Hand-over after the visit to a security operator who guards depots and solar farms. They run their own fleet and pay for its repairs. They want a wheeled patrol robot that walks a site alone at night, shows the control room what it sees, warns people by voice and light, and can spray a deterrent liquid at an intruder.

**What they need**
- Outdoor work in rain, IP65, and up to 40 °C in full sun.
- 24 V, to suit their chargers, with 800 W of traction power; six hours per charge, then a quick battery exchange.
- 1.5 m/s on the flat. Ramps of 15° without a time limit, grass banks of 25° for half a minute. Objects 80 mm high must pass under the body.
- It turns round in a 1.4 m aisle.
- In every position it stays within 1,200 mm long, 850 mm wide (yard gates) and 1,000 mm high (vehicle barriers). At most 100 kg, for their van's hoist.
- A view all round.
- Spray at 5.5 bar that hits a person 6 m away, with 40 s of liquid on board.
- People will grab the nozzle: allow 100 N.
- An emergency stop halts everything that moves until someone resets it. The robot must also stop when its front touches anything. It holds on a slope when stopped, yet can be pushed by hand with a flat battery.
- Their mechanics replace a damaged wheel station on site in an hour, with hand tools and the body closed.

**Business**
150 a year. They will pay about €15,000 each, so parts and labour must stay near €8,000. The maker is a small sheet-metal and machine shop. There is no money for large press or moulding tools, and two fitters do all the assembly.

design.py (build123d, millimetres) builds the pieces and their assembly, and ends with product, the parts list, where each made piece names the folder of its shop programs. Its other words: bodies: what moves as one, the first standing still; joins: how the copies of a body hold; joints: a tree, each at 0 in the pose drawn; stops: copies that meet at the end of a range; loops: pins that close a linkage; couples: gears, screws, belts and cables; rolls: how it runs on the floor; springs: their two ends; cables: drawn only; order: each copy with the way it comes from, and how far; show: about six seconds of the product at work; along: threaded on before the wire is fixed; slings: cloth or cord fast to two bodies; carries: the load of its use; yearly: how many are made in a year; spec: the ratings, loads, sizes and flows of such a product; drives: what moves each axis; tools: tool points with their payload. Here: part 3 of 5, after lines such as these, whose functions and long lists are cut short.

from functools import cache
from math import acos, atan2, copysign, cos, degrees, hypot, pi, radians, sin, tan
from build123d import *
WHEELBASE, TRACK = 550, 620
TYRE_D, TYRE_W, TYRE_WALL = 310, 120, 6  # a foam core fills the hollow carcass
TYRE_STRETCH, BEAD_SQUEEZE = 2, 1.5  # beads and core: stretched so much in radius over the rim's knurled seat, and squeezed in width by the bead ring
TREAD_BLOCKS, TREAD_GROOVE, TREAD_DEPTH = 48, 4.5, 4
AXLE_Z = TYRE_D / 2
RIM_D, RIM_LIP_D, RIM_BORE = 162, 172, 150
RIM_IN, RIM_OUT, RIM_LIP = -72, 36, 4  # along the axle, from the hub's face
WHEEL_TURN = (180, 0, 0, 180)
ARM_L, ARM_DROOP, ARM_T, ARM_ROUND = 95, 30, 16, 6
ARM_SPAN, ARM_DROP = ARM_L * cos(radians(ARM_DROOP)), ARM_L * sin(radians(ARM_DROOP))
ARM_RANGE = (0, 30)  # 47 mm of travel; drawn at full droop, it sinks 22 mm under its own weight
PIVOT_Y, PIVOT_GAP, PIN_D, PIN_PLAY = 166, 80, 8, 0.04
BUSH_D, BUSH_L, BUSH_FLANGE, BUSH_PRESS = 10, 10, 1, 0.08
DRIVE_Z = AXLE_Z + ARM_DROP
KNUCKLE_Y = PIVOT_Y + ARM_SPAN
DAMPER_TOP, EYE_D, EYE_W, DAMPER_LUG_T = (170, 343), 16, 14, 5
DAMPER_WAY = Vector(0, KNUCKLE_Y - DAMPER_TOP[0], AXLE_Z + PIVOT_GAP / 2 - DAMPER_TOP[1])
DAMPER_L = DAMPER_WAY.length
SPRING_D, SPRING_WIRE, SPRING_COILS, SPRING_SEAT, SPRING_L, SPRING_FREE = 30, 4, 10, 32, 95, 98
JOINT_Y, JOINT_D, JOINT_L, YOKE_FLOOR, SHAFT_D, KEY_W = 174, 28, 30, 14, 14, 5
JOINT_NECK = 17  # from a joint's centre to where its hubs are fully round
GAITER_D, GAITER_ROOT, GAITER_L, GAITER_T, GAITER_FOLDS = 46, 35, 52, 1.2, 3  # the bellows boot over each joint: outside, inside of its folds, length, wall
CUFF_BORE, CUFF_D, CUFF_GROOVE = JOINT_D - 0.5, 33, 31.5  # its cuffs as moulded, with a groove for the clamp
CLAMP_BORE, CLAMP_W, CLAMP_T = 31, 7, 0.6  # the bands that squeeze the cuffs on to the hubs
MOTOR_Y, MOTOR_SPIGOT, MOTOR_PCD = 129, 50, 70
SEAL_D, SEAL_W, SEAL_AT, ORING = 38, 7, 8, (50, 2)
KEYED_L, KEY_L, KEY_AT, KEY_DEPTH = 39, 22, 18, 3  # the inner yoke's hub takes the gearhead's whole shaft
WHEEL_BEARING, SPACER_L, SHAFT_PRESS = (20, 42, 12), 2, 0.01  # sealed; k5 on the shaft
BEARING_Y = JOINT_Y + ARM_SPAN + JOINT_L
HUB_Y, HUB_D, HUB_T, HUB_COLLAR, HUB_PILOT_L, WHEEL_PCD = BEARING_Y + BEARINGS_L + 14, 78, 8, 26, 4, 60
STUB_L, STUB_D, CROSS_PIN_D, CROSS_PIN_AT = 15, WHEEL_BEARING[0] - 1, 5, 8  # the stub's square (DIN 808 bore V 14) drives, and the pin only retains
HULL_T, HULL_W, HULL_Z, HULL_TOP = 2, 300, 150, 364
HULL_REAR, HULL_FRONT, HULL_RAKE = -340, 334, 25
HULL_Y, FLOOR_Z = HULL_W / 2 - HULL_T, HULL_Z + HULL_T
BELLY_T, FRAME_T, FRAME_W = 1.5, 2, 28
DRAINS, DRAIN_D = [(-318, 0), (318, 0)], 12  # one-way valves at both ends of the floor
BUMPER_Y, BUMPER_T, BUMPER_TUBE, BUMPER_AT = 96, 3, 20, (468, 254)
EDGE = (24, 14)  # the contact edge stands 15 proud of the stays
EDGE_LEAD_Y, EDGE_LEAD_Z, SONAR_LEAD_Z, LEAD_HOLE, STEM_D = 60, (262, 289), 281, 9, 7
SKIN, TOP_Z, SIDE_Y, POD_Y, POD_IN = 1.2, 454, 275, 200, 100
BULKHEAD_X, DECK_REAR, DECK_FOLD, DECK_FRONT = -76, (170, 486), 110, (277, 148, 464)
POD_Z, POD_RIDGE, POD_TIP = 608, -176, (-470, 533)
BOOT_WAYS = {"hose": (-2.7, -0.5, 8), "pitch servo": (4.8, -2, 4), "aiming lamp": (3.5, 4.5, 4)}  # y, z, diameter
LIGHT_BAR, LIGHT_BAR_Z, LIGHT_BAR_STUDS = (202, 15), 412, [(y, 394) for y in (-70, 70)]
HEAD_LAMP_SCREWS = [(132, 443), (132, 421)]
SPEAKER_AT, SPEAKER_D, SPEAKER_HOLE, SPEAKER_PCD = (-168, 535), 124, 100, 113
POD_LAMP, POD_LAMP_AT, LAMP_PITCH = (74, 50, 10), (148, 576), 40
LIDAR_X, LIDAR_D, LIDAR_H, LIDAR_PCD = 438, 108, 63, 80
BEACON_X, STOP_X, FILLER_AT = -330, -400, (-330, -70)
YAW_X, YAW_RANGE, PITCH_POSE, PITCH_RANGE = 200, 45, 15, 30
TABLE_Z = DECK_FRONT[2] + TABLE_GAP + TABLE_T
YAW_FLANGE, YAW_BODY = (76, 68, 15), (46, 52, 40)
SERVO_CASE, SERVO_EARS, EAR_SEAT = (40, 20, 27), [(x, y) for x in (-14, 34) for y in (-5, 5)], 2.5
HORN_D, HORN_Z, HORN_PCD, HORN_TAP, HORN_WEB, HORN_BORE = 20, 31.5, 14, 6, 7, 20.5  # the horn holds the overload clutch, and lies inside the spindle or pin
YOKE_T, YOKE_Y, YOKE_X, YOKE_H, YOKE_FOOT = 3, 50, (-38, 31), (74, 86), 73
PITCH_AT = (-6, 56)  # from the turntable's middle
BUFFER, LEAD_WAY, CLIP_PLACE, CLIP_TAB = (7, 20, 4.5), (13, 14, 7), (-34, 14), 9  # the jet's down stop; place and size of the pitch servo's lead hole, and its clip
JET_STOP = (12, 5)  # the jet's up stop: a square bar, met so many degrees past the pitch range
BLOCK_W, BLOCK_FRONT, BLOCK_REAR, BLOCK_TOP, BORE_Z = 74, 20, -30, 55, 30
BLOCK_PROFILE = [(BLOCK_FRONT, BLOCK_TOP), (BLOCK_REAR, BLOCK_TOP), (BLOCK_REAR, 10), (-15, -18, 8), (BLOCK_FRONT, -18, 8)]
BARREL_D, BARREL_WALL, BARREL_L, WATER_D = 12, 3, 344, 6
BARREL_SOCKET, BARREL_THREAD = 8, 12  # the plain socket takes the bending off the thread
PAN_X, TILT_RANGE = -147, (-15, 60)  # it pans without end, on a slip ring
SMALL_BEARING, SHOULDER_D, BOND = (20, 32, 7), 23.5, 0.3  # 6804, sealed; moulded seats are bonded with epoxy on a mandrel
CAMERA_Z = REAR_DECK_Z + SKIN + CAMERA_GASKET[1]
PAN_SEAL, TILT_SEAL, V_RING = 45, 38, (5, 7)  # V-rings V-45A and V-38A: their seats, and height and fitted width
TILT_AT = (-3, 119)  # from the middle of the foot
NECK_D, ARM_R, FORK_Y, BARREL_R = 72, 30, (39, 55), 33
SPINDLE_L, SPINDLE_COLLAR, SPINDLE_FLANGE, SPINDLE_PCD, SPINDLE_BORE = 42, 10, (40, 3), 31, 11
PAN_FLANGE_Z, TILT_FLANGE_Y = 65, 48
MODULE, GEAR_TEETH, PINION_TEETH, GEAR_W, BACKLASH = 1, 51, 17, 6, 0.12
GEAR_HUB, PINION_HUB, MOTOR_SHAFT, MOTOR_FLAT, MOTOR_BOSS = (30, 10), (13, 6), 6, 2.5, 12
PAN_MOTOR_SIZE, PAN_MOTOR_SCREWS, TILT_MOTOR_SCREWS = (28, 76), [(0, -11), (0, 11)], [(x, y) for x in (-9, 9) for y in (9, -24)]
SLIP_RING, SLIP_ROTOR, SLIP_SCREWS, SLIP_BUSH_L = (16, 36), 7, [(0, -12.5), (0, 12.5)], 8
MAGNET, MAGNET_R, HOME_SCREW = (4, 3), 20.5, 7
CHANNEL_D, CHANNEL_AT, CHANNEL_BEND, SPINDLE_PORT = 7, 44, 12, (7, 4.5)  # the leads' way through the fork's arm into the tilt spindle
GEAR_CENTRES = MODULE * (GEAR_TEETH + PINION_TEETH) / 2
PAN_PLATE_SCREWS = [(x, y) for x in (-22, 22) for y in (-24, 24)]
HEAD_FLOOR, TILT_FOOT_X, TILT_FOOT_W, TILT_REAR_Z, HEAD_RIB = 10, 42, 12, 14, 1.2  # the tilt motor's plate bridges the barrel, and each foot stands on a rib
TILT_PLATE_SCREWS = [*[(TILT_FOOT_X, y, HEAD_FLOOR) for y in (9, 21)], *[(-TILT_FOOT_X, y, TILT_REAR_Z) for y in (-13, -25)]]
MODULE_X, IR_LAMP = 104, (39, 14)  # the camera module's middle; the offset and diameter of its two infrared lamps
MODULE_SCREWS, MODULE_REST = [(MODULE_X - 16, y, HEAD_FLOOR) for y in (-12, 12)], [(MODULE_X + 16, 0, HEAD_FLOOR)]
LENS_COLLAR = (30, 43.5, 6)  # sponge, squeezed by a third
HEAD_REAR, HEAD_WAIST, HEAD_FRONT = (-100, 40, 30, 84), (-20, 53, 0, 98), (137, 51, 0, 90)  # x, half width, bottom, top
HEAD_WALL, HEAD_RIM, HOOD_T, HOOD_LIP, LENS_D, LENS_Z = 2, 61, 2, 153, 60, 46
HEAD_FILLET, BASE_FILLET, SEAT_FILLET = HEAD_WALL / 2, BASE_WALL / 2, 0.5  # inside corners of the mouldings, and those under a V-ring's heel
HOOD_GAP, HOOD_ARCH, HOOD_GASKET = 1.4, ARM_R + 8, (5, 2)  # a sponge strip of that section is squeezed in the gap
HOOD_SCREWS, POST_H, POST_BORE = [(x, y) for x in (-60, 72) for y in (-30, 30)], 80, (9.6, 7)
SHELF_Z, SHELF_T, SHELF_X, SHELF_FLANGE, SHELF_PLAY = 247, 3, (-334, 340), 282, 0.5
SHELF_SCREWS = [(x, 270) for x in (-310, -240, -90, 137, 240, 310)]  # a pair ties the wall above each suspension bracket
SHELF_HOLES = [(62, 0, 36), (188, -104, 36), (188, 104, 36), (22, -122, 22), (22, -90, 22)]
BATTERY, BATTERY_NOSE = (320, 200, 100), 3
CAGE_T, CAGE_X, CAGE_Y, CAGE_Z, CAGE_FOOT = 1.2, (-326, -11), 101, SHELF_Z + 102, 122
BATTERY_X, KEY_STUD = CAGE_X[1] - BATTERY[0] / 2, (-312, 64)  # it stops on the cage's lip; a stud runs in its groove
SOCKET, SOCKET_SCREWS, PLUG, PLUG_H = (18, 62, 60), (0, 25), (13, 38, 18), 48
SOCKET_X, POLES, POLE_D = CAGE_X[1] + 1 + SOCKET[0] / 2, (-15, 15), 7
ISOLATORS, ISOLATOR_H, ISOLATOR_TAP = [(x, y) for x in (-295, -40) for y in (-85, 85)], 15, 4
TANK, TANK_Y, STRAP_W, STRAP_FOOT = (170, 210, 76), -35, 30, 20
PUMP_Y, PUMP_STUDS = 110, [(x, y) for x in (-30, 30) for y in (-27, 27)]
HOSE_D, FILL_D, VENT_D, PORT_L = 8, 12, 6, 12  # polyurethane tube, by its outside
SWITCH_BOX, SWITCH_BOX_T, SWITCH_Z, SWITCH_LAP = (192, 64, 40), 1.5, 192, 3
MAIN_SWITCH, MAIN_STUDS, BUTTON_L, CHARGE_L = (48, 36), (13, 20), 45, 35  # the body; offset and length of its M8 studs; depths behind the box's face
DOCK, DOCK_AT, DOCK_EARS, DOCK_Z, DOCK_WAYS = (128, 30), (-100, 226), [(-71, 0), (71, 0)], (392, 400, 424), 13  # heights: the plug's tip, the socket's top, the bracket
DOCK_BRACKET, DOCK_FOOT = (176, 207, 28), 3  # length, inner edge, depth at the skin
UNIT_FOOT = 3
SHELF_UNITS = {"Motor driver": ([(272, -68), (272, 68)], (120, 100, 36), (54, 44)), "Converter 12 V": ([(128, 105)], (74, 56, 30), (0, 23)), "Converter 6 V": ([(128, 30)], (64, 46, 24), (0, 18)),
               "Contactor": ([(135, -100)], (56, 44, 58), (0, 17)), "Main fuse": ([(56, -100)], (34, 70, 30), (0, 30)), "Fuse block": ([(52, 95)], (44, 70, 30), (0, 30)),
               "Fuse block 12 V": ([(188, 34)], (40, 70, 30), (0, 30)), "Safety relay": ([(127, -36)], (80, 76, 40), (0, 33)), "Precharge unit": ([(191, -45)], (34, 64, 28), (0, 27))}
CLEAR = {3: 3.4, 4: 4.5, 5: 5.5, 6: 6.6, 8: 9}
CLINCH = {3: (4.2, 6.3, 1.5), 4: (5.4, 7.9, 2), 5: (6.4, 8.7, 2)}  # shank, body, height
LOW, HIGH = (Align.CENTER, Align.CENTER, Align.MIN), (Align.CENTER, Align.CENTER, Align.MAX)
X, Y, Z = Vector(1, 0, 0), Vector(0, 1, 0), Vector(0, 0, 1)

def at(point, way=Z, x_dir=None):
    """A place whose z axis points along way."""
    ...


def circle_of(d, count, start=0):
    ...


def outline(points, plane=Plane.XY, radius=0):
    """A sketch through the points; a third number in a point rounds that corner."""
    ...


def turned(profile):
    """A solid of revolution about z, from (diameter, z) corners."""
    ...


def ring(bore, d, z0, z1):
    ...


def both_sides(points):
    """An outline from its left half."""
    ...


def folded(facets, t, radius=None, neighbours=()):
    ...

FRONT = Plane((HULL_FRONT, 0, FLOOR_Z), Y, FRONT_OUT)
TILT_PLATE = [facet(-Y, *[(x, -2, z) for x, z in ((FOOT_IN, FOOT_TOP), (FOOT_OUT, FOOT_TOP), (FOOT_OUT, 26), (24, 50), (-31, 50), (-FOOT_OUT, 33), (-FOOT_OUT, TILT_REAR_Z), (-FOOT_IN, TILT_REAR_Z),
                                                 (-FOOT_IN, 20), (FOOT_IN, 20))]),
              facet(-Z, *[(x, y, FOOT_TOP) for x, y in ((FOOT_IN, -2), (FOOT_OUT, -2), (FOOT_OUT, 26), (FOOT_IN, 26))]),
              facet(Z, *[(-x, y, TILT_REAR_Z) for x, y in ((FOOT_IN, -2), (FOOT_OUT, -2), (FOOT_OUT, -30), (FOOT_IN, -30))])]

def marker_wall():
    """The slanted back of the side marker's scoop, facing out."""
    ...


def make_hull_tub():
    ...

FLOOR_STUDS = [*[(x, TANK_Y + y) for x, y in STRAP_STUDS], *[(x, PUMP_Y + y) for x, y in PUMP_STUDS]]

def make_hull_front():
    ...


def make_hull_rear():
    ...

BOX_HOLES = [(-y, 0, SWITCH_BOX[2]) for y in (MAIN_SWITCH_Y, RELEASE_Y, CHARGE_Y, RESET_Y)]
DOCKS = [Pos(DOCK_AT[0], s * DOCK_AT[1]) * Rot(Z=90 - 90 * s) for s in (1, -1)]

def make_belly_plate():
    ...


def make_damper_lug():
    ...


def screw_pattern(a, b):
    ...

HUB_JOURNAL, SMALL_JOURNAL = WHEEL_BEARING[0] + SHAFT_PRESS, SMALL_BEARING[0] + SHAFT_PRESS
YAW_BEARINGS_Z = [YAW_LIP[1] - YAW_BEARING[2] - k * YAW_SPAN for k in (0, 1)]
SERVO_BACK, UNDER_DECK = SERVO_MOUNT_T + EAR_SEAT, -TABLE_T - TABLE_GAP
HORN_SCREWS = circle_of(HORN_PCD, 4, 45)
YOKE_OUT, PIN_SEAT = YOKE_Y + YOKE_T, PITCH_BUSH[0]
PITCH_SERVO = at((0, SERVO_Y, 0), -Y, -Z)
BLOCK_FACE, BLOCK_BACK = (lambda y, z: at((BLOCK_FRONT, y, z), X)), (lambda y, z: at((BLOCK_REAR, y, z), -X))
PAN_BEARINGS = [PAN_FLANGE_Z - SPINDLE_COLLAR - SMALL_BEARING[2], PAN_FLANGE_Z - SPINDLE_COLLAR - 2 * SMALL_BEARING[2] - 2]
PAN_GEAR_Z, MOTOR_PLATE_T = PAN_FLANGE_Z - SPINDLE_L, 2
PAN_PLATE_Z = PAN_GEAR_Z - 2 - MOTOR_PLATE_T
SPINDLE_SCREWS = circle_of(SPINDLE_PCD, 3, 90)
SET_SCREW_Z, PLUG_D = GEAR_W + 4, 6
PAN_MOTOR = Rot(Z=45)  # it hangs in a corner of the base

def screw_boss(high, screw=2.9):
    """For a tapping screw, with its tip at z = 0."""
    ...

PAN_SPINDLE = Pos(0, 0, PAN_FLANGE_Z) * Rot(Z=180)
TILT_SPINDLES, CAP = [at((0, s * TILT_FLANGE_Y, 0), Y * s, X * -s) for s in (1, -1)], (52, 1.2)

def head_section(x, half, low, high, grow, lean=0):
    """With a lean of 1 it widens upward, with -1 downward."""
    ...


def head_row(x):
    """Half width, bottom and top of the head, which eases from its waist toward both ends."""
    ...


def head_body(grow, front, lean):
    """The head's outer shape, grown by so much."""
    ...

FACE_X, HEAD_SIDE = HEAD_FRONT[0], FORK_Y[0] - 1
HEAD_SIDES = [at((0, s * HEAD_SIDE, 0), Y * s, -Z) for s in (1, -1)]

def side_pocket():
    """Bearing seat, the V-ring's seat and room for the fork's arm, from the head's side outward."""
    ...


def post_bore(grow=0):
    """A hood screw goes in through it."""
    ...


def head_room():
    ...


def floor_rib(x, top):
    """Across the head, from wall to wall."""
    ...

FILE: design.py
def make_camera_head():
    """Built round the tilt axis."""
    with BuildPart() as part:
        add(head_body(0, FACE_X, 1))
        with Locations(at((0, 0, 0), Y, Z)):
            Cylinder(BARREL_R, 2 * HEAD_SIDE)
        fillet(part.edges(Select.NEW).filter_by_position(Axis.Y, -1, 1), HEAD_FILLET)
        with Locations(*HEAD_SIDES):
            add(side_pocket(), mode=Mode.SUBTRACT)
        add(head_room(), mode=Mode.SUBTRACT)
        split(bisect_by=Plane.XY.offset(HEAD_RIM), keep=Keep.BOTTOM)  # the hood closes it from above
        bosses = TILT_PLATE_SCREWS + MODULE_SCREWS + MODULE_REST
        with BuildPart():
            with Locations(*HOOD_SCREWS):
                add(post_bore(HEAD_WALL))
            add(head_body(-HEAD_WALL / 2, FACE_X, 1), mode=Mode.INTERSECT)
        fillet(part.edges(Select.NEW), HEAD_FILLET)
        with BuildPart():
            for x, _, z in TILT_PLATE_SCREWS[::2]:
                add(floor_rib(x, z - 1))
            add(head_body(-HEAD_WALL / 2, FACE_X, 1), mode=Mode.INTERSECT)
        for x, y, z in bosses:
            high = z - head_row(x)[1] - 1.2
            with Locations((x, y, z)):
                Cylinder(2, high - 1, align=HIGH, mode=Mode.SUBTRACT)
                add(screw_boss(high))
        with Locations(*HOOD_SCREWS):
            add(post_bore(), mode=Mode.SUBTRACT)
            Cylinder(CLEAR[3] / 2, POST_H, align=LOW, mode=Mode.SUBTRACT)
    return part.part


def hood_trim():
    """What lies under the hood's edge."""
    with BuildPart() as part:
        with BuildSketch(Plane.XZ):
            Polygon((190, 106), (HOOD_LIP + 2, 106), (HOOD_LIP - 4, 80), (129, 41), (0, 33), (-32, 16), (-112, 44), (-140, 44), (-140, -40), (190, -40), align=None)
            Circle(HOOD_ARCH)
        extrude(amount=90, both=True)
    return part.part


def make_camera_hood():
    with BuildPart() as part:
        add(head_body(HOOD_GAP + HOOD_T, HOOD_LIP, -1))
        fillet(part.faces().sort_by(Axis.X)[0].edges(), HEAD_FILLET + HOOD_T)
        with BuildPart(mode=Mode.SUBTRACT) as room:
            add(head_body(HOOD_GAP, HOOD_LIP + 1, -1))
            fillet(room.faces().sort_by(Axis.X)[0].edges(), HEAD_FILLET)
        add(hood_trim(), mode=Mode.SUBTRACT)
        for x, y in HOOD_SCREWS:
            with Locations(at((x, y, POST_H), -Z)):
                add(screw_boss(head_row(x)[2] + HOOD_GAP + 0.8 - POST_H))
    return part.part


FACE_T = 3

def make_camera_face():  # black acrylic that passes the lamps' infrared
    with BuildPart() as part:
        extrude(Plane.YZ.to_local_coords(head_section(0, *HEAD_FRONT[1:], 0)), FACE_T)
        with Locations((0, LENS_Z)):
            Cylinder(LENS_D / 2 - 3.9, FACE_T, align=LOW, mode=Mode.SUBTRACT)
    return part.part


def make_lens_collar():  # seals the lens against the window, so that no light of the lamps falls back into it
    with BuildPart() as part:
        add(ring(*LENS_COLLAR[:2], 0, LENS_COLLAR[2]))
    return part.part


LENS_RING = [(LENS_D - 8, -FACE_T - 2), (LENS_D - 8, 0), (LENS_D, 0), (LENS_D, 1), (LENS_D - 2, 2)]
LENS_BORE = [(LENS_D - 11.8, 2), (LENS_D - 11.8, -1), (LENS_D - 16, -1), (LENS_D - 16, -FACE_T - 2)]


def make_lens_ring():
    with BuildPart() as part:
        add(turned(LENS_RING + LENS_BORE))
    return part.part


SPINDLE = [(SMALL_BEARING[0] - 1, -SPINDLE_L), (SMALL_JOURNAL, 0.5 - SPINDLE_L), (SMALL_JOURNAL, -SPINDLE_COLLAR), (SHOULDER_D, -SPINDLE_COLLAR), (SHOULDER_D, 0), (SPINDLE_FLANGE[0], 0), SPINDLE_FLANGE]
LEAD_ENTRY = at((0, -SHOULDER_D / 2, -SPINDLE_PORT[1]), -Y)


def make_camera_spindle():
    with BuildPart() as part:
        add(turned([(SPINDLE_BORE, -SPINDLE_L), *SPINDLE, (SPINDLE_BORE, SPINDLE_FLANGE[1])]))
        with Locations(*SPINDLE_SCREWS):
            Cylinder(3.2 / 2, SPINDLE_FLANGE[1], align=LOW, mode=Mode.SUBTRACT)
        with Locations(LEAD_ENTRY):
            Cylinder(SPINDLE_PORT[0] / 2, SHOULDER_D / 2, align=HIGH, mode=Mode.SUBTRACT)
    return part.part


def spur(teeth):
    """Involute teeth of 20 degrees, the first on the x axis."""
    pitch = MODULE * teeth / 2
    base, root, tip = pitch * cos(radians(20)), pitch - 1.25 * MODULE, pitch + MODULE
    involute = lambda r: tan(acos(min(base / r, 1))) - acos(min(base / r, 1))
    half = lambda r: (pi * MODULE / 2 - BACKLASH / 2) / (2 * pitch) + involute(pitch) - involute(r)
    flank = [(root + 0.3, half(root + 0.3)), *[(r, half(r)) for r in (pitch - 0.45, pitch, pitch + 0.5, tip)]]
    with BuildSketch() as sketch:
        with BuildLine():
            for k in range(teeth):
                spot = lambda r, a: (r * cos(a + 2 * pi * k / teeth), r * sin(a + 2 * pi * k / teeth))
                foot, step = flank[0][1] + 0.2 / root, 2 * pi / teeth
                Spline([spot(r, -a) for r, a in flank])
                Line(spot(tip, -half(tip)), spot(tip, half(tip)))
                Spline([spot(r, a) for r, a in flank[::-1]])
                Polyline(spot(*flank[0]), spot(root, foot), spot(root, step - foot), spot(flank[0][0], step - flank[0][1]))
        make_face()
    return sketch.sketch


GEAR_BORE, PINION_BORE = SMALL_JOURNAL + 0.03, MOTOR_SHAFT + 0.02
GEAR_BOSS = [(GEAR_HUB[0], GEAR_W), (GEAR_HUB[0], GEAR_W + GEAR_HUB[1] - 1.5), (SHOULDER_D, GEAR_W + GEAR_HUB[1] - 1.5), (SHOULDER_D, GEAR_W + GEAR_HUB[1])]


def make_camera_gear():
    with BuildPart() as part:
        extrude(spur(GEAR_TEETH), GEAR_W)
        add(turned([(0, GEAR_W), *GEAR_BOSS, (0, GEAR_BOSS[-1][1])]))
        Cylinder(GEAR_BORE / 2, 40, mode=Mode.SUBTRACT)
        with Locations(at((0, 0, SET_SCREW_Z), -X)):
            Cylinder(2, GEAR_HUB[0], align=LOW, mode=Mode.SUBTRACT)
        with Locations((-MAGNET_R, 0)):
            Cylinder(MAGNET[0] / 2 + 0.05, GEAR_W, align=LOW, mode=Mode.SUBTRACT)
    return part.part


def make_camera_pinion():
    with BuildPart() as part:
        extrude(spur(PINION_TEETH), GEAR_W)
        Cylinder(PINION_HUB[0] / 2, PINION_HUB[1], align=HIGH)
        Cylinder(PINION_BORE / 2, 20, mode=Mode.SUBTRACT)
        with Locations(at((0, 0, -PINION_HUB[1] / 2), X)):
            Cylinder(1.5, PINION_HUB[0], align=LOW, mode=Mode.SUBTRACT)
    return part.part


def motor_holes(screws):
    with BuildSketch() as sketch:
        Circle(MOTOR_BOSS / 2 + 0.1)
        with Locations(*screws):
            Circle(CLEAR[3] / 2)
    return sketch.sketch


def make_pan_motor_plate():  # carries the pan motor, the slip ring and the home sensor
    with BuildPart() as part:
        extrude(outline(both_sides([(-28, 29), (27, 29), (47, 9)]), radius=3), MOTOR_PLATE_T)
        extrude(Pos(GEAR_CENTRES) * motor_holes(PAN_MOTOR_SCREWS), MOTOR_PLATE_T, mode=Mode.SUBTRACT)
        Cylinder(SLIP_ROTOR / 2 + 1, MOTOR_PLATE_T, align=LOW, mode=Mode.SUBTRACT)
        with Locations(*SLIP_SCREWS, (-MAGNET_R, -HOME_SCREW)):
            Cylinder(CLEAR[3] / 2, MOTOR_PLATE_T, align=LOW, mode=Mode.SUBTRACT)
        with Locations(*PAN_PLATE_SCREWS):
            Cylinder(CLEAR[4] / 2, MOTOR_PLATE_T, align=LOW, mode=Mode.SUBTRACT)
    return part.part


TILT_MOTOR = at((0, -2, GEAR_CENTRES), Y, Z)  # it lies to the rear, against the weight of the lens


def make_tilt_motor_plate():
    with BuildPart() as part:
        add(folded(TILT_PLATE, MOTOR_PLATE_T))
        extrude(TILT_MOTOR * motor_holes(TILT_MOTOR_SCREWS), -MOTOR_PLATE_T, mode=Mode.SUBTRACT)
        with Locations(*TILT_PLATE_SCREWS):
            Cylinder(3.2 / 2, MOTOR_PLATE_T, align=LOW, mode=Mode.SUBTRACT)
    return part.part


# Bought parts
SCREW_HEADS = {"ISO4762": {3: (5.5, 3), 4: (7, 4), 5: (8.5, 5)}, "ISO7380": {3: (5.7, 1.65), 4: (7.6, 2.2), 5: (9.5, 2.75), 8: (14, 4.4)}, "TAPPING": {2.9: (5.5, 2.4), 4.2: (8, 3.1)}}
NUTS = {4: (7, 5)}


def hexagon(across, z=0):
    with BuildSketch(Plane.XY.offset(z)) as sketch:
        RegularPolygon(across / 2, 6, major_radius=False)
    return sketch.sketch


@cache
def make_standard(name):
    """A screw, nut or clinch part by its name."""
    kind, size = name.split()
    d, length = [float(v) for v in (size.lstrip("M") + "x0").split("x")[:2]]
    with BuildPart() as part:
        if kind in SCREW_HEADS:
            head, high = SCREW_HEADS[kind][d]
            crown = [(head, high - 0.4), (head - 0.8, high)] if kind == "ISO4762" else [(head, 0.15 * high), (0.9 * head, 0.4 * high), (0.55 * head, high)]
            tip = [(0.6, -length), (d, 2.3 - length)] if kind == "TAPPING" else [(d - 0.8, -length), (d, 0.4 - length)]
            add(turned([(0, -length), *tip, (d, 0), (head, 0), *crown, (0, high)]))
            extrude(hexagon(0.42 * head, high), -0.55 * high, mode=Mode.SUBTRACT)
        elif kind == "ISO4026":
            Cylinder(d / 2, length, align=HIGH)
            extrude(hexagon(d / 2), -1.5, mode=Mode.SUBTRACT)
        elif kind == "STUD":
            Cylinder(d / 2, length, align=LOW)
        else:
            if kind == "ISO10511":
                extrude(hexagon(NUTS[d][0]), NUTS[d][1])
            elif kind == "CLINCH":
                Cylinder(CLINCH[d][1] / 2, CLINCH[d][2], align=LOW)
                Cylinder(CLINCH[d][0] / 2, 0.9, align=HIGH)
            else:
                Cylinder(CLINCH[d][0] / 2, length, align=LOW)
            Cylinder(d / 2, 40, mode=Mode.SUBTRACT)
    return part.part


def make_nut(d, across, high, flange=0):
    with BuildPart() as part:
        extrude(hexagon(across), high)
        if flange:
            Cylinder(flange / 2, 1.2, align=LOW)
        Cylinder(d / 2, high, align=LOW, mode=Mode.SUBTRACT)
    return part.part


def make_shoulder_screw(length):
    """ISO 7379, 8 mm with an M6 end."""
    with BuildPart() as part:
        add(turned([(0, 5.5), (12, 5.5), (13, 5), (13, 0), (PIN_D - PIN_PLAY, 0), (PIN_D - PIN_PLAY, -length), (6, -length), (6, -length - 11), (0, -length - 11)]))
        extrude(hexagon(4, 5.5), -3, mode=Mode.SUBTRACT)
    return part.part


def make_bush(bore=PIN_D, d=BUSH_D, long=BUSH_L, flange=15):
    return turned([(bore + 0.03, BUSH_FLANGE), (flange, BUSH_FLANGE), (flange, 0), (d + BUSH_PRESS, 0), (d + BUSH_PRESS, BUSH_FLANGE - long), (bore + 0.03, BUSH_FLANGE - long)])


def make_bearing(size, inner):
    bore, d, wide = size
    middle = bore + 0.317 * (d - bore)
    return ring(bore, middle, 0, wide) if inner else ring(middle + 0.2, d, 0, wide)


def make_circlip(bore, d, t, gap):
    with BuildPart() as part:
        add(ring(bore, d, 0, t))
        Box(d, gap, 2 * t, align=(Align.MIN, Align.CENTER, Align.CENTER), mode=Mode.SUBTRACT)
    return part.part


def make_washer(bore, d, t):
    return ring(bore, d, 0, t)


def make_o_ring(bore, cord):
    with BuildPart() as part:
        Torus((bore + cord) / 2, cord / 2)
    return part.part


def make_shaft_seal():
    return turned([(SEAL_D + 0.2, 0), (SEAL_D + 0.2, SEAL_W), (JOINT_D + 2, SEAL_W), (JOINT_D, 4), (JOINT_D, 2), (JOINT_D + 3, 2), (JOINT_D + 3, 5), (SEAL_D - 3, 5), (SEAL_D - 3, 0)])


MOTOR_AXIS, MOTOR_L = -85, 170


def make_gearmotor():
    """Right-angle planetary gearhead, servo motor, brake and encoder."""
    with BuildPart() as part:
        with BuildSketch():
            RectangleRounded(62, 62, 5)
        extrude(amount=-12)
        Cylinder(MOTOR_SPIGOT / 2, 3, align=LOW)
        Cylinder(29, 60, align=HIGH)
        with BuildSketch(Plane((-30, 0, MOTOR_AXIS), Y, X)):
            RectangleRounded(60, 60, 6)
        extrude(amount=150)
        with Locations(at((120, 0, MOTOR_AXIS), X)):
            Cylinder(28, 30, align=LOW)
            Cylinder(23, MOTOR_L - 120, align=LOW)
        with Locations(at((32, 0, MOTOR_AXIS), X)):
            Box(62, 62, 8)
        with Locations(*circle_of(MOTOR_PCD, 4, 45)):
            Cylinder(2.5, 12, align=HIGH, mode=Mode.SUBTRACT)
        Cylinder(8.55, 40, mode=Mode.SUBTRACT)
    return part.part


def make_key():
    with BuildPart() as part:
        with BuildSketch(Plane((SHAFT_D / 2 - KEY_DEPTH, 0, KEY_AT), Z, X)):
            SlotOverall(KEY_L, KEY_W)
        extrude(amount=KEY_W)
    return part.part


def make_gearmotor_shaft():
    with BuildPart() as part:
        add(turned([(0, -20), (17, -20), (17, 5), (SHAFT_D, 5), (SHAFT_D, 29.5), (SHAFT_D - 1, 30), (0, 30)]))
        add(make_key(), mode=Mode.SUBTRACT)
    return part.part


def joint_fork(length):
    """Two ears on the x axis and a hub toward +z."""
    with BuildPart() as part:
        with BuildSketch(Plane.YZ):
            Circle(5)
            Polygon((-5, 0), (5, 0), (5, 9), (14, JOINT_NECK), (14, length), (-14, length), (-14, JOINT_NECK), (-5, 9), align=None)
        extrude(amount=JOINT_D / 2, both=True)
        Cylinder(JOINT_D / 2, 2 * length, mode=Mode.INTERSECT)
        Box(19, JOINT_D, 24, mode=Mode.SUBTRACT)
        Cylinder(3.03, JOINT_D, rotation=(0, 90, 0), mode=Mode.SUBTRACT)
    return part.part


def make_joint_yoke(keyed):
    with BuildPart() as part:
        add(joint_fork(KEYED_L if keyed else JOINT_L))
        if keyed:
            with Locations((0, 0, YOKE_FLOOR)):
                Cylinder(SHAFT_D / 2, KEYED_L, align=LOW, mode=Mode.SUBTRACT)
                Box(SHAFT_D / 2 + 2.3, KEY_W, KEYED_L, align=(Align.MIN, Align.CENTER, Align.MIN), mode=Mode.SUBTRACT)
        else:
            with Locations((0, 0, YOKE_FLOOR)):
                Box(SHAFT_D, SHAFT_D, JOINT_L, align=LOW, mode=Mode.SUBTRACT)
            with Locations((0, 0, JOINT_L - CROSS_PIN_AT)):
                Cylinder(CROSS_PIN_D / 2, JOINT_D, rotation=(0, 90, 0), mode=Mode.SUBTRACT)
    return part.part


def make_joint_cross():  # its sealed needle cups aren't drawn
    with BuildPart() as part:
        for turn in ((0, 90, 0), (90, 0, 0)):
            Cylinder(3, 27, rotation=turn)
            Cylinder(4.2, 18.9, rotation=turn)
        Box(10, 10, 10)
    return part.part


def make_half_shaft():
    with BuildPart() as part:
        with Locations(Location(), Pos(0, 0, ARM_L) * Rot(X=180)):
            add(joint_fork(JOINT_L))
        with Locations((0, 0, ARM_L / 2)):
            Cylinder(9, ARM_L - 40)
    return part.part


GAITER_BEND, CUFF_L = JOINT_NECK / tan(radians(ARM_DROOP / 2)), GAITER_L / 2 - JOINT_NECK


def on_gaiter(folds):
    """A place on the boot's bent middle line, so many folds from the yoke's cuff."""
    return Pos(0, -GAITER_BEND, JOINT_NECK) * Rot(X=-ARM_DROOP * folds / GAITER_FOLDS) * Pos(0, GAITER_BEND)


CUFFS = [on_gaiter(0), on_gaiter(GAITER_FOLDS) * Rot(X=180)]


def make_joint_boot():
    """Bent as its joint stands, with the yoke's hub toward +z."""
    land, crests, roots = 0.12, [k + 0.5 for k in range(GAITER_FOLDS)], range(1, GAITER_FOLDS)
    outside = [(0, CUFF_D), (GAITER_FOLDS, CUFF_D), *[(k + s, GAITER_D) for k in crests for s in (-land, land)], *[(k, GAITER_ROOT + 2 * GAITER_T) for k in roots]]
    inside = [*[(k, CUFF_BORE) for k in (0, GAITER_FOLDS)], *[(k, GAITER_D - 2 * GAITER_T) for k in crests], *[(k + s, GAITER_ROOT) for k in roots for s in (-land, land)]]
    with BuildPart() as part:
        for skin, mode in ((outside, Mode.ADD), (inside, Mode.SUBTRACT)):
            for folds, d in sorted(skin):
                with BuildSketch(on_gaiter(folds)):
                    Circle(d / 2)
            loft(ruled=True, mode=mode)
        with Locations(*CUFFS):
            add(ring(CUFF_BORE, CUFF_D, 0, CUFF_L))
            add(ring(CUFF_GROOVE, CUFF_D, (CUFF_L - CLAMP_W) / 2, (CUFF_L + CLAMP_W) / 2), mode=Mode.SUBTRACT)
    return part.part


def make_boot_clamp():
    """A band with a flat lock."""
    with BuildPart() as part:
        Cylinder(CLAMP_BORE / 2 + CLAMP_T, CLAMP_W)
        with Locations((CLAMP_BORE / 2, 0)):
            Box(4 * CLAMP_T, 8, CLAMP_W)
        Cylinder(CLAMP_BORE / 2, CLAMP_W, mode=Mode.SUBTRACT)
    return part.part


def damper_length(lift):
    a = radians(lift - ARM_DROOP)
    return hypot(PIVOT_Y + ARM_L * cos(a) - DAMPER_TOP[0], DRIVE_Z + PIVOT_GAP / 2 + ARM_L * sin(a) - DAMPER_TOP[1])


DAMPER_TRAVEL = [damper_length(a) - DAMPER_L for a in ARM_RANGE[::-1]]
LOWER_SEAT, PISTON = SPRING_SEAT + SPRING_L, (78, 84)


def damper_eye():
    with BuildPart() as part:
        Cylinder(EYE_D / 2, EYE_W, rotation=(0, 90, 0))
        Cylinder(5, 28, align=LOW)
        Cylinder(PIN_D / 2 + 0.01, EYE_W, rotation=(0, 90, 0), mode=Mode.SUBTRACT)
    return part.part


def make_damper_body():
    end, floor = LOWER_SEAT + DAMPER_TRAVEL[0], PISTON[1] + DAMPER_TRAVEL[1]
    with BuildPart() as part:
        add(damper_eye())
        add(turned([(0, 26), (32, 26), (32, SPRING_SEAT), (20, SPRING_SEAT), (20, end), (8.1, end), (8.1, floor), (16, floor), (16, 36), (0, 36)]))
    return part.part


def make_damper_rod():
    return turned([(0, PISTON[0]), (15.9, PISTON[0]), (15.9, PISTON[1]), (8, PISTON[1]), (8, LOWER_SEAT), (6, LOWER_SEAT), (6, LOWER_SEAT + 12), (0, LOWER_SEAT + 12)])


def make_damper_foot():
    with BuildPart() as part:
        add(Pos(0, 0, DAMPER_L) * Rot(X=180) * damper_eye())
        add(turned([(0, LOWER_SEAT), (32, LOWER_SEAT), (32, LOWER_SEAT + 3), (10, LOWER_SEAT + 6), (10, DAMPER_L - 20), (0, DAMPER_L - 20)]))
        with Locations((0, 0, LOWER_SEAT)):
            Cylinder(3, 14, align=LOW, mode=Mode.SUBTRACT)
    return part.part


def make_spring():
    with BuildPart() as part:
        add(ring(SPRING_D - 2 * SPRING_WIRE, SPRING_D, 0, SPRING_L))
    return part.part


BEAD_W, BEAD_T = RIM_OUT - RIM_IN - RIM_LIP, 9
TYRE_SEAT, BEAD_OUT = RIM_D / 2 - TYRE_STRETCH, (BEAD_W + BEAD_SQUEEZE) / 2  # drawn as moulded, before it is fitted
TYRE_ROOM = [(TYRE_D / 2 - 10, 18), (TYRE_D / 2 - 13, TYRE_W / 2 - TYRE_WALL, 16), (TYRE_SEAT + 26, TYRE_W / 2 - TYRE_WALL, 14), (TYRE_SEAT + 11, BEAD_OUT - BEAD_T)]


def make_tyre_core():
    with BuildPart() as part:
        revolve(outline(both_sides([*TYRE_ROOM, (TYRE_SEAT, BEAD_OUT - BEAD_T)]), Plane.XZ), Axis.Z)
    return part.part


def make_tyre():
    r, w, bead, seat = TYRE_D / 2, TYRE_W / 2, BEAD_OUT, TYRE_SEAT
    outer = [(seat, bead - BEAD_T), (seat, bead), (seat + 9, bead), (seat + 24, w, 20), (r - 4, w, 22), (r, 18, 80)]
    floor = r - TREAD_DEPTH
    middle, shoulder = [(floor, 1.5), (floor - 0.5, 22.5), (r + 1, 22.5), (r + 1, 1.5)], [(floor - 0.5, 25.5), (floor - 2, 40), (floor - 7, 51), (floor - 16, w), (r + 1, w), (r + 1, 25.5)]
    with BuildPart() as part:
        revolve(outline([*both_sides(outer)[:-1], (seat, BEAD_T - bead), *[(p[0], -p[1], *p[2:]) for p in TYRE_ROOM[::-1]], *TYRE_ROOM], Plane.XZ), Axis.Z)
        for z in (-24, 0, 24):
            add(ring(TYRE_D - 3, TYRE_D + 2, z - 0.7, z + 0.7), mode=Mode.SUBTRACT)
        rows = [[(x, s * z) for x, z in row] for row, s in ((shoulder, 1), (middle, 1), (middle, -1), (shoulder, -1))]
        grooves = [extrude(outline(row, Plane.XZ), TREAD_GROOVE / 2, both=True, mode=Mode.PRIVATE) for row in rows]
        add([Rot(Z=360 * (k + n % 2 / 2) / TREAD_BLOCKS) * groove for n, groove in enumerate(grooves) for k in range(TREAD_BLOCKS)], mode=Mode.SUBTRACT)
    return part.part


def rounded_box(length, width, z0, z1, radius=3):
    with BuildPart() as part:
        with BuildSketch(Plane.XY.offset(z0)):
            RectangleRounded(length, width, radius)
        extrude(amount=z1 - z0)
    return part.part


def make_unit(size, screws, fins=0, footed=False):
    """A boxed unit with a terminal strip at its rear, and M4 holes beneath or feet for screws from above."""
    length, width, high = size
    with BuildPart() as part:
        add(rounded_box(length, width, 0, high))
        with Locations((-length / 2, 0, high * 0.7)):
            Box(16, width * 0.8, high, align=LOW, mode=Mode.SUBTRACT)
        if fins:
            with Locations((8, 0, high)), GridLocations(0, width / (fins + 1), 1, fins):
                Box(length - 16, width / (fins + 1) / 2, high / 4, align=HIGH, mode=Mode.SUBTRACT)
        with Locations(*screw_pattern(*screws)):
            Cylinder(CLEAR[4] / 2 if footed else 2, 9, align=LOW, mode=Mode.SUBTRACT)
            if footed:
                with Locations((0, 0, UNIT_FOOT)):
                    Box(13, 13, high, align=LOW, mode=Mode.SUBTRACT)
    return part.part


def make_battery():
    with BuildPart() as part:
        Box(*BATTERY, align=LOW)
        fillet(part.edges().filter_by(Axis.X), 4)
        chamfer(part.faces().sort_by(Axis.X)[-1].edges(), BATTERY_NOSE)  # finds the hatch and the cage
        extrude(outline([(0, 52), (32, 52), (32, 94), (6, 94), (6, 80), (0, 80)], Plane.XZ.shift_origin((-BATTERY[0] / 2, 0, 0))), 50, both=True, mode=Mode.SUBTRACT)  # grip, with a lip for the fingers
        with Locations((0, KEY_STUD[1], BATTERY[2])):
            Box(BATTERY[0], 8, 6, align=HIGH, mode=Mode.SUBTRACT)  # keys it
        with Locations((BATTERY[0] / 2, 0, PLUG_H)):
            Box(2 * PLUG[0], *PLUG[1:])
    return part.part


POLE_PLACES = [at((SOCKET[0] / 2, y, PLUG_H), -X) for y in POLES]


def make_socket_contact():
    return ring(0, POLE_D, 0, SOCKET_X + SOCKET[0] / 2 - CAGE_X[1] - PLUG[0])


def make_battery_socket():
    """The battery's plug slides into it; its contacts float."""
    with BuildPart() as part:
        add(rounded_box(*SOCKET[:2], 0, SOCKET[2], 2))
        with Locations((-SOCKET[0] / 2, 0, PLUG_H)):
            Box(2 * PLUG[0], PLUG[1] + 2.4, PLUG[2] + 1.2, mode=Mode.SUBTRACT)
        with Locations(*screw_pattern(*SOCKET_SCREWS)):
            Cylinder(2, 9, align=LOW, mode=Mode.SUBTRACT)
        with Locations(*POLE_PLACES):
            add(make_socket_contact(), mode=Mode.SUBTRACT)
    return part.part


def push_in(d):
    """A push-in port for tube of that outside diameter."""
    return turned([(0, 0), (d + 6, 0), (d + 6, PORT_L), (d, PORT_L), (d, 1), (0, 1)])


def make_tank():  # the weighted hose inside its outlet isn't drawn
    with BuildPart() as room:
        with Locations((0, 0, TANK[2] / 2)):
            Box(*[v - 5 for v in TANK])
        fillet(room.edges(), 4)
    with BuildPart() as part:
        Box(*TANK, align=LOW)
        fillet(part.edges(), 6)
        add(room.part, mode=Mode.SUBTRACT)
        with Locations((0, 0, TANK[2])), GridLocations(0, STRAP_W + 5.6, 1, 2):
            Box(TANK[0] - 20, 5, 3, align=LOW)  # ribs beside the strap
        for port, d in TANK_PORTS:
            with Locations(port):
                add(push_in(d))
                Cylinder(d / 2 - 1, 20, mode=Mode.SUBTRACT)
    return part.part


TANK_PORTS = [(at((TANK[0] / 2, 85, 13), X), HOSE_D), *[(at((x, y - TANK_Y, TANK[2])), d) for (x, y, _), d in zip(SHELF_HOLES[3:], (FILL_D, VENT_D))]]  # outlet, inlet, vent


def make_pump():
    with BuildPart() as part:
        add(rounded_box(76, 68, 0, 3))
        Box(50, 30, 12, align=LOW)
        with Locations(at((-62, 0, 30), X)):
            Cylinder(21, 75, align=LOW)
        with Locations((43, 0, 32)):
            Box(60, 38, 46)
        with Locations(at((73, 10, 16), X), at((73, -10, 44), X)):
            add(push_in(HOSE_D))
        with Locations(*PUMP_STUDS):
            Cylinder(CLEAR[4] / 2, 3, align=LOW, mode=Mode.SUBTRACT)
    return part.part


def make_panel_part(front, depth, d=22):
    """What stands in a round panel hole: its front as (diameter, z) corners, and a threaded neck behind."""
    return turned([(0, -depth), (d, -depth), (d, 0), *front, (0, front[-1][1])])


def make_main_switch():
    """It goes in from behind the panel, and its key passes through the nut."""
    d, long = MAIN_SWITCH
    with BuildPart() as part:
        Cylinder(d / 2, long, align=HIGH)
        Cylinder(11, 12, align=LOW)
        add(rounded_box(8, 20, 12, 30, 2))
        with Locations((0, 0, -long)), GridLocations(2 * MAIN_STUDS[0], 0, 2, 1):
            Cylinder(4, MAIN_STUDS[1], align=HIGH)
    return part.part


BEACON_FOOT, BEACON_TOP, BEACON_D = 20, 90, 68


def make_beacon_base():
    with BuildPart() as part:
        add(make_panel_part([(BEACON_D + 2, 0), (BEACON_D + 2, BEACON_FOOT), (10, BEACON_FOOT), (10, BEACON_TOP)], 14))
        with Locations((0, 0, BEACON_TOP)):
            Cylinder(3, 8, align=HIGH, mode=Mode.SUBTRACT)
    return part.part


def make_beacon_lamp():
    return turned([(10, BEACON_FOOT), (27, BEACON_FOOT), (27, 66, 18), (10, 80)])


def make_beacon_dome():
    return turned([(BEACON_D, BEACON_FOOT), (BEACON_D, BEACON_TOP, 28), (10, BEACON_TOP), (10, BEACON_TOP - 2), (BEACON_D - 4, BEACON_TOP - 2, 26), (BEACON_D - 4, BEACON_FOOT)])


def make_antenna():
    return turned([(0, -7), (6, -7), (6, 0), (11, 0), (11, 35, 3), (0, 35)])


def make_lidar():
    with BuildPart() as part:
        add(turned([(0, 0), (LIDAR_D - 6, 0), (LIDAR_D, 8, 6), (LIDAR_D, LIDAR_H - 13), (LIDAR_D + 11, LIDAR_H - 11), (LIDAR_D + 11, LIDAR_H, 3), (0, LIDAR_H)]))
        with Locations(*circle_of(LIDAR_PCD, 3)):
            Cylinder(2, 9, align=LOW, mode=Mode.SUBTRACT)
    return part.part


def make_light_bar():
    with BuildPart() as part:
        with Locations((0, -6)):
            add(rounded_box(LIGHT_BAR[0] + 6, 40, -3, 0))
        add(rounded_box(*LIGHT_BAR, 0, SKIN + 1, 1))
        add(rounded_box(LIGHT_BAR[0] - 10, LIGHT_BAR[1], -14, 0))
        with Locations(*[(y, z - LIGHT_BAR_Z) for y, z in LIGHT_BAR_STUDS]):
            Cylinder(CLEAR[4] / 2, 3, align=HIGH, mode=Mode.SUBTRACT)
    return part.part


HEAD_LAMP_AT = (176, 432)


def make_head_lamp():
    with BuildPart() as part:
        add(rounded_box(102, 40, -22, 0))
        with Locations(*[(y - HEAD_LAMP_AT[0], s * (z - HEAD_LAMP_AT[1])) for y, z in HEAD_LAMP_SCREWS[:1] for s in (1, -1)]):
            Cylinder(1.5, 9, align=HIGH, mode=Mode.SUBTRACT)
    return part.part


def make_lamp_body(size, radius):
    with BuildPart() as part:
        add(rounded_box(*size[:2], 0, size[2], radius))
        with GridLocations(LAMP_PITCH, 0, 2, 1):
            Cylinder(2, 7, align=LOW, mode=Mode.SUBTRACT)
    return part.part


def make_lens(length, width, z, high, radius):
    with BuildPart() as part:
        add(rounded_box(length, width, z, z + high, radius))
        fillet(part.edges().group_by(Axis.Z)[-1], high * 0.6)
    return part.part


def make_speaker():
    with BuildPart() as part:
        add(turned([(0, -46), (56, -46), (56, -30), (SPEAKER_HOLE - 3, -6), (SPEAKER_HOLE - 3, 0), (SPEAKER_D + 4, 0), (SPEAKER_D + 4, 5), (SPEAKER_D + 0.4, 5), (SPEAKER_D + 0.4, 3), (92, 3), (26, -16), (0, -12)]))
        with Locations(*circle_of(SPEAKER_PCD, 4, 45)):
            Cylinder(CLEAR[3] / 2, 3, align=LOW, mode=Mode.SUBTRACT)
    return part.part


def make_boot():
    """It grips the leads, which have their slack outside. The stiff hose slides through its lip, from a loop inside the shell."""
    with BuildPart() as part:
        add(turned([(17, -4), (27, -4), (27, -SKIN), (22, -SKIN), (22, 0), (33, 0), (33, 24, 6), (19, 40), (19, 50), (0, 50), (0, 46), (16, 46), (16, 38), (17, 20)]))
        for y, z, d in BOOT_WAYS.values():
            with Locations((y, z, 50)):
                Cylinder(d / 2, 4, align=HIGH, mode=Mode.SUBTRACT)
    return part.part


def make_grommet(d, t=SHELF_T):
    bore, lip = max(d - 5, 4.4), min(3, d / 5)
    return turned([(bore, 2), (d + 5, 2), (d + 5, 0), (d, 0), (d, -t), (d + lip, -t), (d + lip, -t - 2), (bore, -t - 2)])


def make_isolator():
    with BuildPart() as part:
        Cylinder(7.5, ISOLATOR_H, align=LOW)
        with Locations((0, 0, 0), at((0, 0, ISOLATOR_H), -Z)):
            Cylinder(2, ISOLATOR_TAP, align=LOW, mode=Mode.SUBTRACT)
    return part.part


def make_servo():
    with BuildPart() as part:
        with Locations((10, 0)):
            add(rounded_box(*SERVO_CASE[:2], -SERVO_CASE[2], 10))
            add(rounded_box(54, 18, 0, EAR_SEAT, 2))
        with Locations(*SERVO_EARS):
            Cylinder(CLEAR[3] / 2, EAR_SEAT, align=LOW, mode=Mode.SUBTRACT)
        Cylinder(3.03, 10, align=LOW, mode=Mode.SUBTRACT)
    return part.part


def make_servo_horn():  # its sprung ball detent lets go under the gears' stall torque, and isn't drawn
    with BuildPart() as part:
        add(turned([(0, 0), (6, 0), (6, 10.5), (HORN_D, 10.5), (HORN_D, HORN_Z), (0, HORN_Z)]))
        with Locations(*[(*p, HORN_Z) for p in HORN_SCREWS]):
            Cylinder(1.5, HORN_TAP, align=HIGH, mode=Mode.SUBTRACT)
    return part.part


def gearbox_face(screws):
    """What is cut from a camera motor's face: the room of its shaft, and its M3 holes."""
    with BuildPart() as part:
        Cylinder(MOTOR_SHAFT / 2 + 0.03, 16)
        with Locations(*screws):
            Cylinder(1.5, 6, align=LOW)
    return part.part


def make_pan_motor():
    d, long = PAN_MOTOR_SIZE
    with BuildPart() as part:
        add(turned([(0, -2), (MOTOR_BOSS, -2), (MOTOR_BOSS, 0), (d, 0), (d, long - 10), (d - 4, long - 10), (d - 4, long), (0, long)]))
        add(gearbox_face(PAN_MOTOR_SCREWS), mode=Mode.SUBTRACT)
    return part.part


def make_tilt_motor():
    with BuildPart() as part:
        with Locations((0, -8)):
            add(rounded_box(32, 46, 0, 22))
        with Locations(at((5, -31, 12.2), -Y)):
            Cylinder(12.2, 31, align=LOW)
            Cylinder(10, 43, align=LOW)
        Cylinder(MOTOR_BOSS / 2, 2, align=HIGH)
        add(gearbox_face(TILT_MOTOR_SCREWS), mode=Mode.SUBTRACT)
    return part.part


def make_motor_shaft():
    with BuildPart() as part:
        add(turned([(0, -16), (MOTOR_SHAFT, -16), (MOTOR_SHAFT, 8), (0, 8)]))
        with Locations((MOTOR_FLAT, 0, -16)):
            Box(2, MOTOR_SHAFT, 12, align=(Align.MIN, Align.CENTER, Align.MIN), mode=Mode.SUBTRACT)
    return part.part


def make_slip_ring():
    with BuildPart() as part:
        add(rounded_box(SLIP_RING[0], 32, 0, 5, 6))
        Cylinder(SLIP_RING[0] / 2 - 0.2, SLIP_RING[1], align=LOW)
        Cylinder(SLIP_ROTOR / 2 + 0.03, 20, align=LOW, mode=Mode.SUBTRACT)
        with Locations(*SLIP_SCREWS):
            Cylinder(1.5, 5, align=LOW, mode=Mode.SUBTRACT)
    return part.part


SLIP_TOP = PAN_GEAR_Z + SLIP_BUSH_L + 1


def make_slip_rotor():
    top = PAN_PLATE_Z - SLIP_TOP
    return turned([(0, 20), (SLIP_ROTOR, 20), (SLIP_ROTOR, top + 0.5), (SLIP_ROTOR - 1, top), (0, top)])


def make_home_sensor():
    with BuildPart() as part:
        with Locations((0, HOME_SCREW / 2)):
            add(rounded_box(9, HOME_SCREW + 9, 0, 7, 2))
        with Locations((0, HOME_SCREW)):
            Cylinder(1.5, 6, align=LOW, mode=Mode.SUBTRACT)
    return part.part


def make_v_ring(d):
    """Its body is stretched over the seat, and its lip runs on the face at its fitted width."""
    bore, lip, wide = d - 0.8, d + 2 * V_RING[0], V_RING[1]
    return turned([(bore, 0), (lip - 2, 0), (lip - 2, 3.5), (d + 3, 4.5), (lip, wide - 0.6), (lip, wide), (lip - 2, wide), (bore, 5)])


def make_hood_gasket():
    """One loop of sponge strip: round the head under its rim, and over the top of the face."""
    (wide, thick), front = HOOD_GASKET, FACE_X + FACE_T
    low, back = HEAD_RIM - wide, HEAD_REAR[0] - 2 * wide
    with BuildPart() as part:
        add(head_body(thick, front + 1, 0))
        fillet(part.faces().sort_by(Axis.X)[0].edges(), thick)  # where it bends round the head's corners
        add(head_body(0, front + 2, 0), mode=Mode.SUBTRACT)
        extrude(outline([(back, low), (front - wide, low), (front, HEAD_RIM + 2), (front, 2 * POST_H), (front - wide, 2 * POST_H), (front - wide, HEAD_RIM), (back, HEAD_RIM)], Plane.XZ), 90, both=True, mode=Mode.INTERSECT)
    return part.part


def make_base_plug():
    return turned([(0, -4.6), (PLUG_D + 0.2, -4.6), (PLUG_D + 0.2, 0), (PLUG_D + 3, 0), (PLUG_D + 2, 1), (0, 1)])

def make_camera_module():
    with BuildPart() as part:
        with Locations((MODULE_X, 0, HEAD_FLOOR)):
            Box(44, 36, 2, align=LOW)
            Box(20, 36, LENS_Z - HEAD_FLOOR, align=LOW)
        with Locations(at((MODULE_X + 11, 0, LENS_Z), X, Y)):
            Box(50, 48, 22, align=HIGH)
            Cylinder(18, 20, align=LOW)
            Box(2 * IR_LAMP[0] + IR_LAMP[1], IR_LAMP[1] + 4, 6, align=HIGH)
            with GridLocations(2 * IR_LAMP[0], 0, 2, 1):
                Cylinder(IR_LAMP[1] / 2, 21, align=LOW)
        with Locations(*MODULE_SCREWS):
            Cylinder(3.2 / 2, 2, align=LOW, mode=Mode.SUBTRACT)
    return part.part


def make_hose_fitting():
    with BuildPart() as part:
        extrude(hexagon(14), 14)
        Cylinder(5, 7, align=HIGH)
        Cylinder(WATER_D / 2, 30, mode=Mode.SUBTRACT)
    return part.part


def make_safety_edge():
    deep, half = EDGE[0], EDGE[1] / 2
    with BuildPart() as part:
        extrude(outline([(0, -half), (deep, 1 - half, 5), (deep, half - 1, 5), (0, half)], Plane.XZ), BUMPER_Y - 2, both=True)
        extrude(outline([(4, 2 - half), (deep - 7, 3 - half), (deep - 7, half - 3), (4, half - 2)], Plane.XZ, 2), BUMPER_Y - 5, both=True, mode=Mode.SUBTRACT)  # gives after the contact has closed
        with Locations(at((0, EDGE_LEAD_Y, 0), -X)):
            add(ring(4.2, STEM_D, 0, BUMPER_TUBE))
    return part.part


def make_drain_valve():
    """A duckbill that springs into the floor."""
    with BuildPart() as part:
        add(turned([(8, 1), (DRAIN_D + 5, 1), (DRAIN_D + 5, 0), (DRAIN_D, 0), (DRAIN_D, -HULL_T), (DRAIN_D + 2, -HULL_T), (DRAIN_D - 1, -HULL_T - 3), (3, -13), (0, -13), (0, -12), (8, -HULL_T - 2)]))
    return part.part


def make_jet_buffer():
    """Sits on the yoke's front edge, and catches a jet that is pushed down, 2 degrees under level."""
    with BuildPart() as part:
        add(rounded_box(*BUFFER[:2], -6, BUFFER[2], 1))
        Box(YOKE_T, BUFFER[1], 6, align=HIGH, mode=Mode.SUBTRACT)
    return part.part


def make_lead_clip():
    with BuildPart() as part:
        with BuildSketch(Plane.YZ):
            with Locations((0, 3.2)):
                Circle(3.2)
            Rectangle(CLIP_TAB + 5, 2.4, align=(Align.MIN, Align.MIN))
            with Locations((0, 3.2)):
                Circle(2, mode=Mode.SUBTRACT)
        extrude(amount=5, both=True)
        with Locations((0, CLIP_TAB)):
            Cylinder(CLEAR[4] / 2, 2.4, align=LOW, mode=Mode.SUBTRACT)
    return part.part


def dock_half(z0, z1):
    """A housing with its flange at z0."""
    foot = z0 + copysign(DOCK_FOOT, z1 - z0)
    with BuildPart() as part:
        add(rounded_box(*DOCK, *sorted((z0, z1))))
        add(rounded_box(2 * DOCK_EARS[1][0] + 14, DOCK[1] - 8, *sorted((z0, foot))))
        with Locations(*[(*p, (z0 + foot) / 2) for p in DOCK_EARS]):
            Cylinder(CLEAR[4] / 2, DOCK_FOOT, mode=Mode.SUBTRACT)
    return part.part


def make_dock_socket():
    """Its funnel guides the plug in, and its contacts float."""
    with BuildPart() as part:
        add(dock_half(HULL_TOP + BELLY_T, DOCK_Z[1]))
        for z, shrink in ((DOCK_Z[0] - 1, 9), (DOCK_Z[1] - 3, 9), (DOCK_Z[1], 3)):
            with BuildSketch(Plane.XY.offset(z)):
                RectangleRounded(DOCK[0] - shrink, DOCK[1] - shrink, 2)
        loft(ruled=True, mode=Mode.SUBTRACT)
    return part.part


def make_dock_plug():
    with BuildPart() as part:
        add(dock_half(DOCK_Z[2], DOCK_Z[1] + 1))
        add(rounded_box(DOCK[0] - 10, DOCK[1] - 10, DOCK_Z[0], DOCK_Z[1] + 1, 2))
    return part.part


# Where things stand. A corner's frame has y pointing out from the robot's middle.
CORNER_SIGNS, CORNER_NAMES = [(1, -1), (-1, -1), (1, 1), (-1, 1)], ["front right", "rear right", "front left", "rear left"]
CORNERS = [Pos(fore * WHEELBASE / 2) * Rot(Z=90 - 90 * side) for fore, side in CORNER_SIGNS]
LEVELS = (-PIVOT_GAP / 2, PIVOT_GAP / 2)
ARM_WAY, ARM_UP = Vector(0, ARM_SPAN, -ARM_DROP) / ARM_L, Vector(0, ARM_DROP, ARM_SPAN) / ARM_L
INNER_JOINT, OUTER_JOINT = Vector(0, JOINT_Y, DRIVE_Z), Vector(0, JOINT_Y + ARM_SPAN, AXLE_Z)
JOINT_YOKES = [at(INNER_JOINT, -Y), at(OUTER_JOINT, Y)]
INNER_PINS, OUTER_PINS = [Vector(0, PIVOT_Y, DRIVE_Z + z) for z in LEVELS], [Vector(0, KNUCKLE_Y, AXLE_Z + z) for z in LEVELS]
DAMPER = at((0, *DAMPER_TOP), DAMPER_WAY)
DAMPER_LUG_X = (EYE_W + 0.6 + DAMPER_LUG_T) / 2
WHEELS = [corner * at((0, HUB_Y, AXLE_Z), Y) * Rot(Z=turn) for corner, turn in zip(CORNERS, WHEEL_TURN)]
REAR = at((HULL_REAR + HULL_T, 0, 0), -X, -Y)
SPEAKERS = [at((SPEAKER_AT[0], s * (POD_Y + SKIN), SPEAKER_AT[1]), Y * s) for s in (1, -1)]
MARKERS = [at(*[(v.X, s * v.Y, v.Z) for v in (marker_wall().origin, marker_wall().z_dir, marker_wall().x_dir)]) for s in (1, -1)]
LOW_DECK = POD_TIP[1] + SKIN
PANEL_PARTS = [Pos(BEACON_X, 0, LOW_DECK), Pos(STOP_X, 0, LOW_DECK), Pos(*FILLER_AT, LOW_DECK)]
BOX = REAR * Pos(0, SWITCH_Z, HULL_T)
REAR_PARTS = [BOX * Pos(p) * Pos(0, 0, SWITCH_BOX_T) for p in BOX_HOLES]
YAW, TABLE = Pos(YAW_X, 0, DECK_FRONT[2]), Pos(YAW_X, 0, TABLE_Z)
PITCH_AXIS = TABLE * Pos(PITCH_AT[0], 0, PITCH_AT[1])
BLOCK = PITCH_AXIS * Rot(Y=-PITCH_POSE)
HEEL, HEEL_END = [Vector(p[0], 0, p[1]) for p in BLOCK_PROFILE[2:4]]
JET_STOP_AT = PITCH_AXIS * Rot(Y=-PITCH_RANGE - JET_STOP[1]) * at(HEEL, (HEEL_END - HEEL).cross(Y), HEEL_END - HEEL) * Rot(Y=3) * Pos(-2)  # turned a little, so that the heel's outer edge meets it first
YOKE_SIDES = [PITCH_AXIS * at((0, s * YOKE_OUT, 0), Y * s, X * -s) for s in (1, -1)]
YAW_BEARINGS = [YAW * Pos(0, 0, z) for z in YAW_BEARINGS_Z]
SERVOS = [YAW * Pos(0, 0, -YAW_BODY[2] - SERVO_BACK), PITCH_AXIS * PITCH_SERVO]
HORNS = [SERVOS[0], BLOCK * PITCH_SERVO]
BARREL = BLOCK * BLOCK_FACE(0, BORE_Z) * Pos(0, 0, -BARREL_SOCKET - BARREL_THREAD)
MUZZLE_AT = BARREL * Pos(0, 0, BARREL_L - BARREL_THREAD)
CAMERA = Pos(PAN_X, 0, CAMERA_Z)
HEAD = CAMERA * Pos(TILT_AT[0], 0, TILT_AT[1])
FACE = HEAD * at((FACE_X, 0, 0), X, Y)
FLIP = Rot(X=180)
SPINDLES = [CAMERA * PAN_SPINDLE, *[HEAD * p for p in TILT_SPINDLES]]
PAN_PLATE = CAMERA * PAN_MOTOR * Pos(0, 0, PAN_PLATE_Z)
HOME_SENSOR = PAN_PLATE * Pos(-MAGNET_R) * FLIP
CAMERA_MOTORS = [PAN_PLATE * Pos(GEAR_CENTRES) * FLIP, HEAD * TILT_MOTOR]
PINIONS = [p * Pos(0, 0, -MOTOR_PLATE_T - 2 - GEAR_W) for p in CAMERA_MOTORS]
GEARS = [CAMERA * PAN_MOTOR * Pos(0, 0, PAN_GEAR_Z), HEAD * at((0, SPINDLE_L - TILT_FLANGE_Y, 0), -Y, Z) * Rot(Z=25 * 360 / GEAR_TEETH)]
SMALL_BEARINGS = [*[CAMERA * Pos(0, 0, z) for z in PAN_BEARINGS], *[HEAD * at((0, s * HEAD_SIDE, 0), Y * -s) for s in (1, -1)]]


def each_corner(piece, *places):
    return [corner * place * piece for corner in CORNERS for place in places]


def spread(piece, places, points=((0, 0),), z=0, turn=Location()):
    """Copies at the points of each place, so far along its z axis."""
    return [place * Pos(*point[:2], z) * turn * piece for place in places for point in points]


def units(table, name, z, fins=0):
    places, size, screws = table[name]
    return spread(make_unit(size, screws, fins, table is SHELF_UNITS), [Location()], places, z)


def pin_ends(points, length, way):
    return [at(p + X * (way * length / 2), X * way) for p in points]


if __name__ == "__main__":
    here, standard = [Location()], make_standard
    lamp_screws, pin_lengths = [(-LAMP_PITCH / 2, 0), (LAMP_PITCH / 2, 0)], (80, 60, 25)
    pins = list(zip((INNER_PINS, OUTER_PINS, [DAMPER.position]), pin_lengths))
    bearing_seats = [at((0, BEARING_Y + k * (WHEEL_BEARING[2] + SPACER_L), AXLE_Z), Y) for k in (0, 1)]
    button = [(28, 0), (28, 4), (20, 4), (20, 7, 2)]
    hull_sides = [at((x, s * HULL_W / 2, z), Y * s) for s in (1, -1) for x, z in SHELF_SCREWS]
    assembly = Compound(children=[
        make_hull_tub(),  # Hull tub-1
        FRONT.location * make_hull_front(),  # Hull front-1
        REAR * make_hull_rear(),  # Hull rear-1
        Pos(0, 0, HULL_TOP) * make_belly_plate(),  # Belly plate-1
        *each_corner(make_damper_lug(), *[at((s * DAMPER_LUG_X, HULL_W / 2, HULL_TOP), X, Y) for s in (1, -1)]),  # Damper lug
        *spread(standard("STUD M4x12"), here, FLOOR_STUDS, HULL_Z),  # Floor stud
        *spread(make_drain_valve(), here, DRAINS, FLOOR_Z),  # Drain valve
        *spread(standard("STUD M4x12"), DOCKS, DOCK_EARS, HULL_TOP),  # Dock stud
        *spread(make_dock_socket(), DOCKS),  # Dock socket
        *spread(standard("ISO10511 M4"), DOCKS, DOCK_EARS, HULL_TOP + BELLY_T + DOCK_FOOT),  # Dock nut
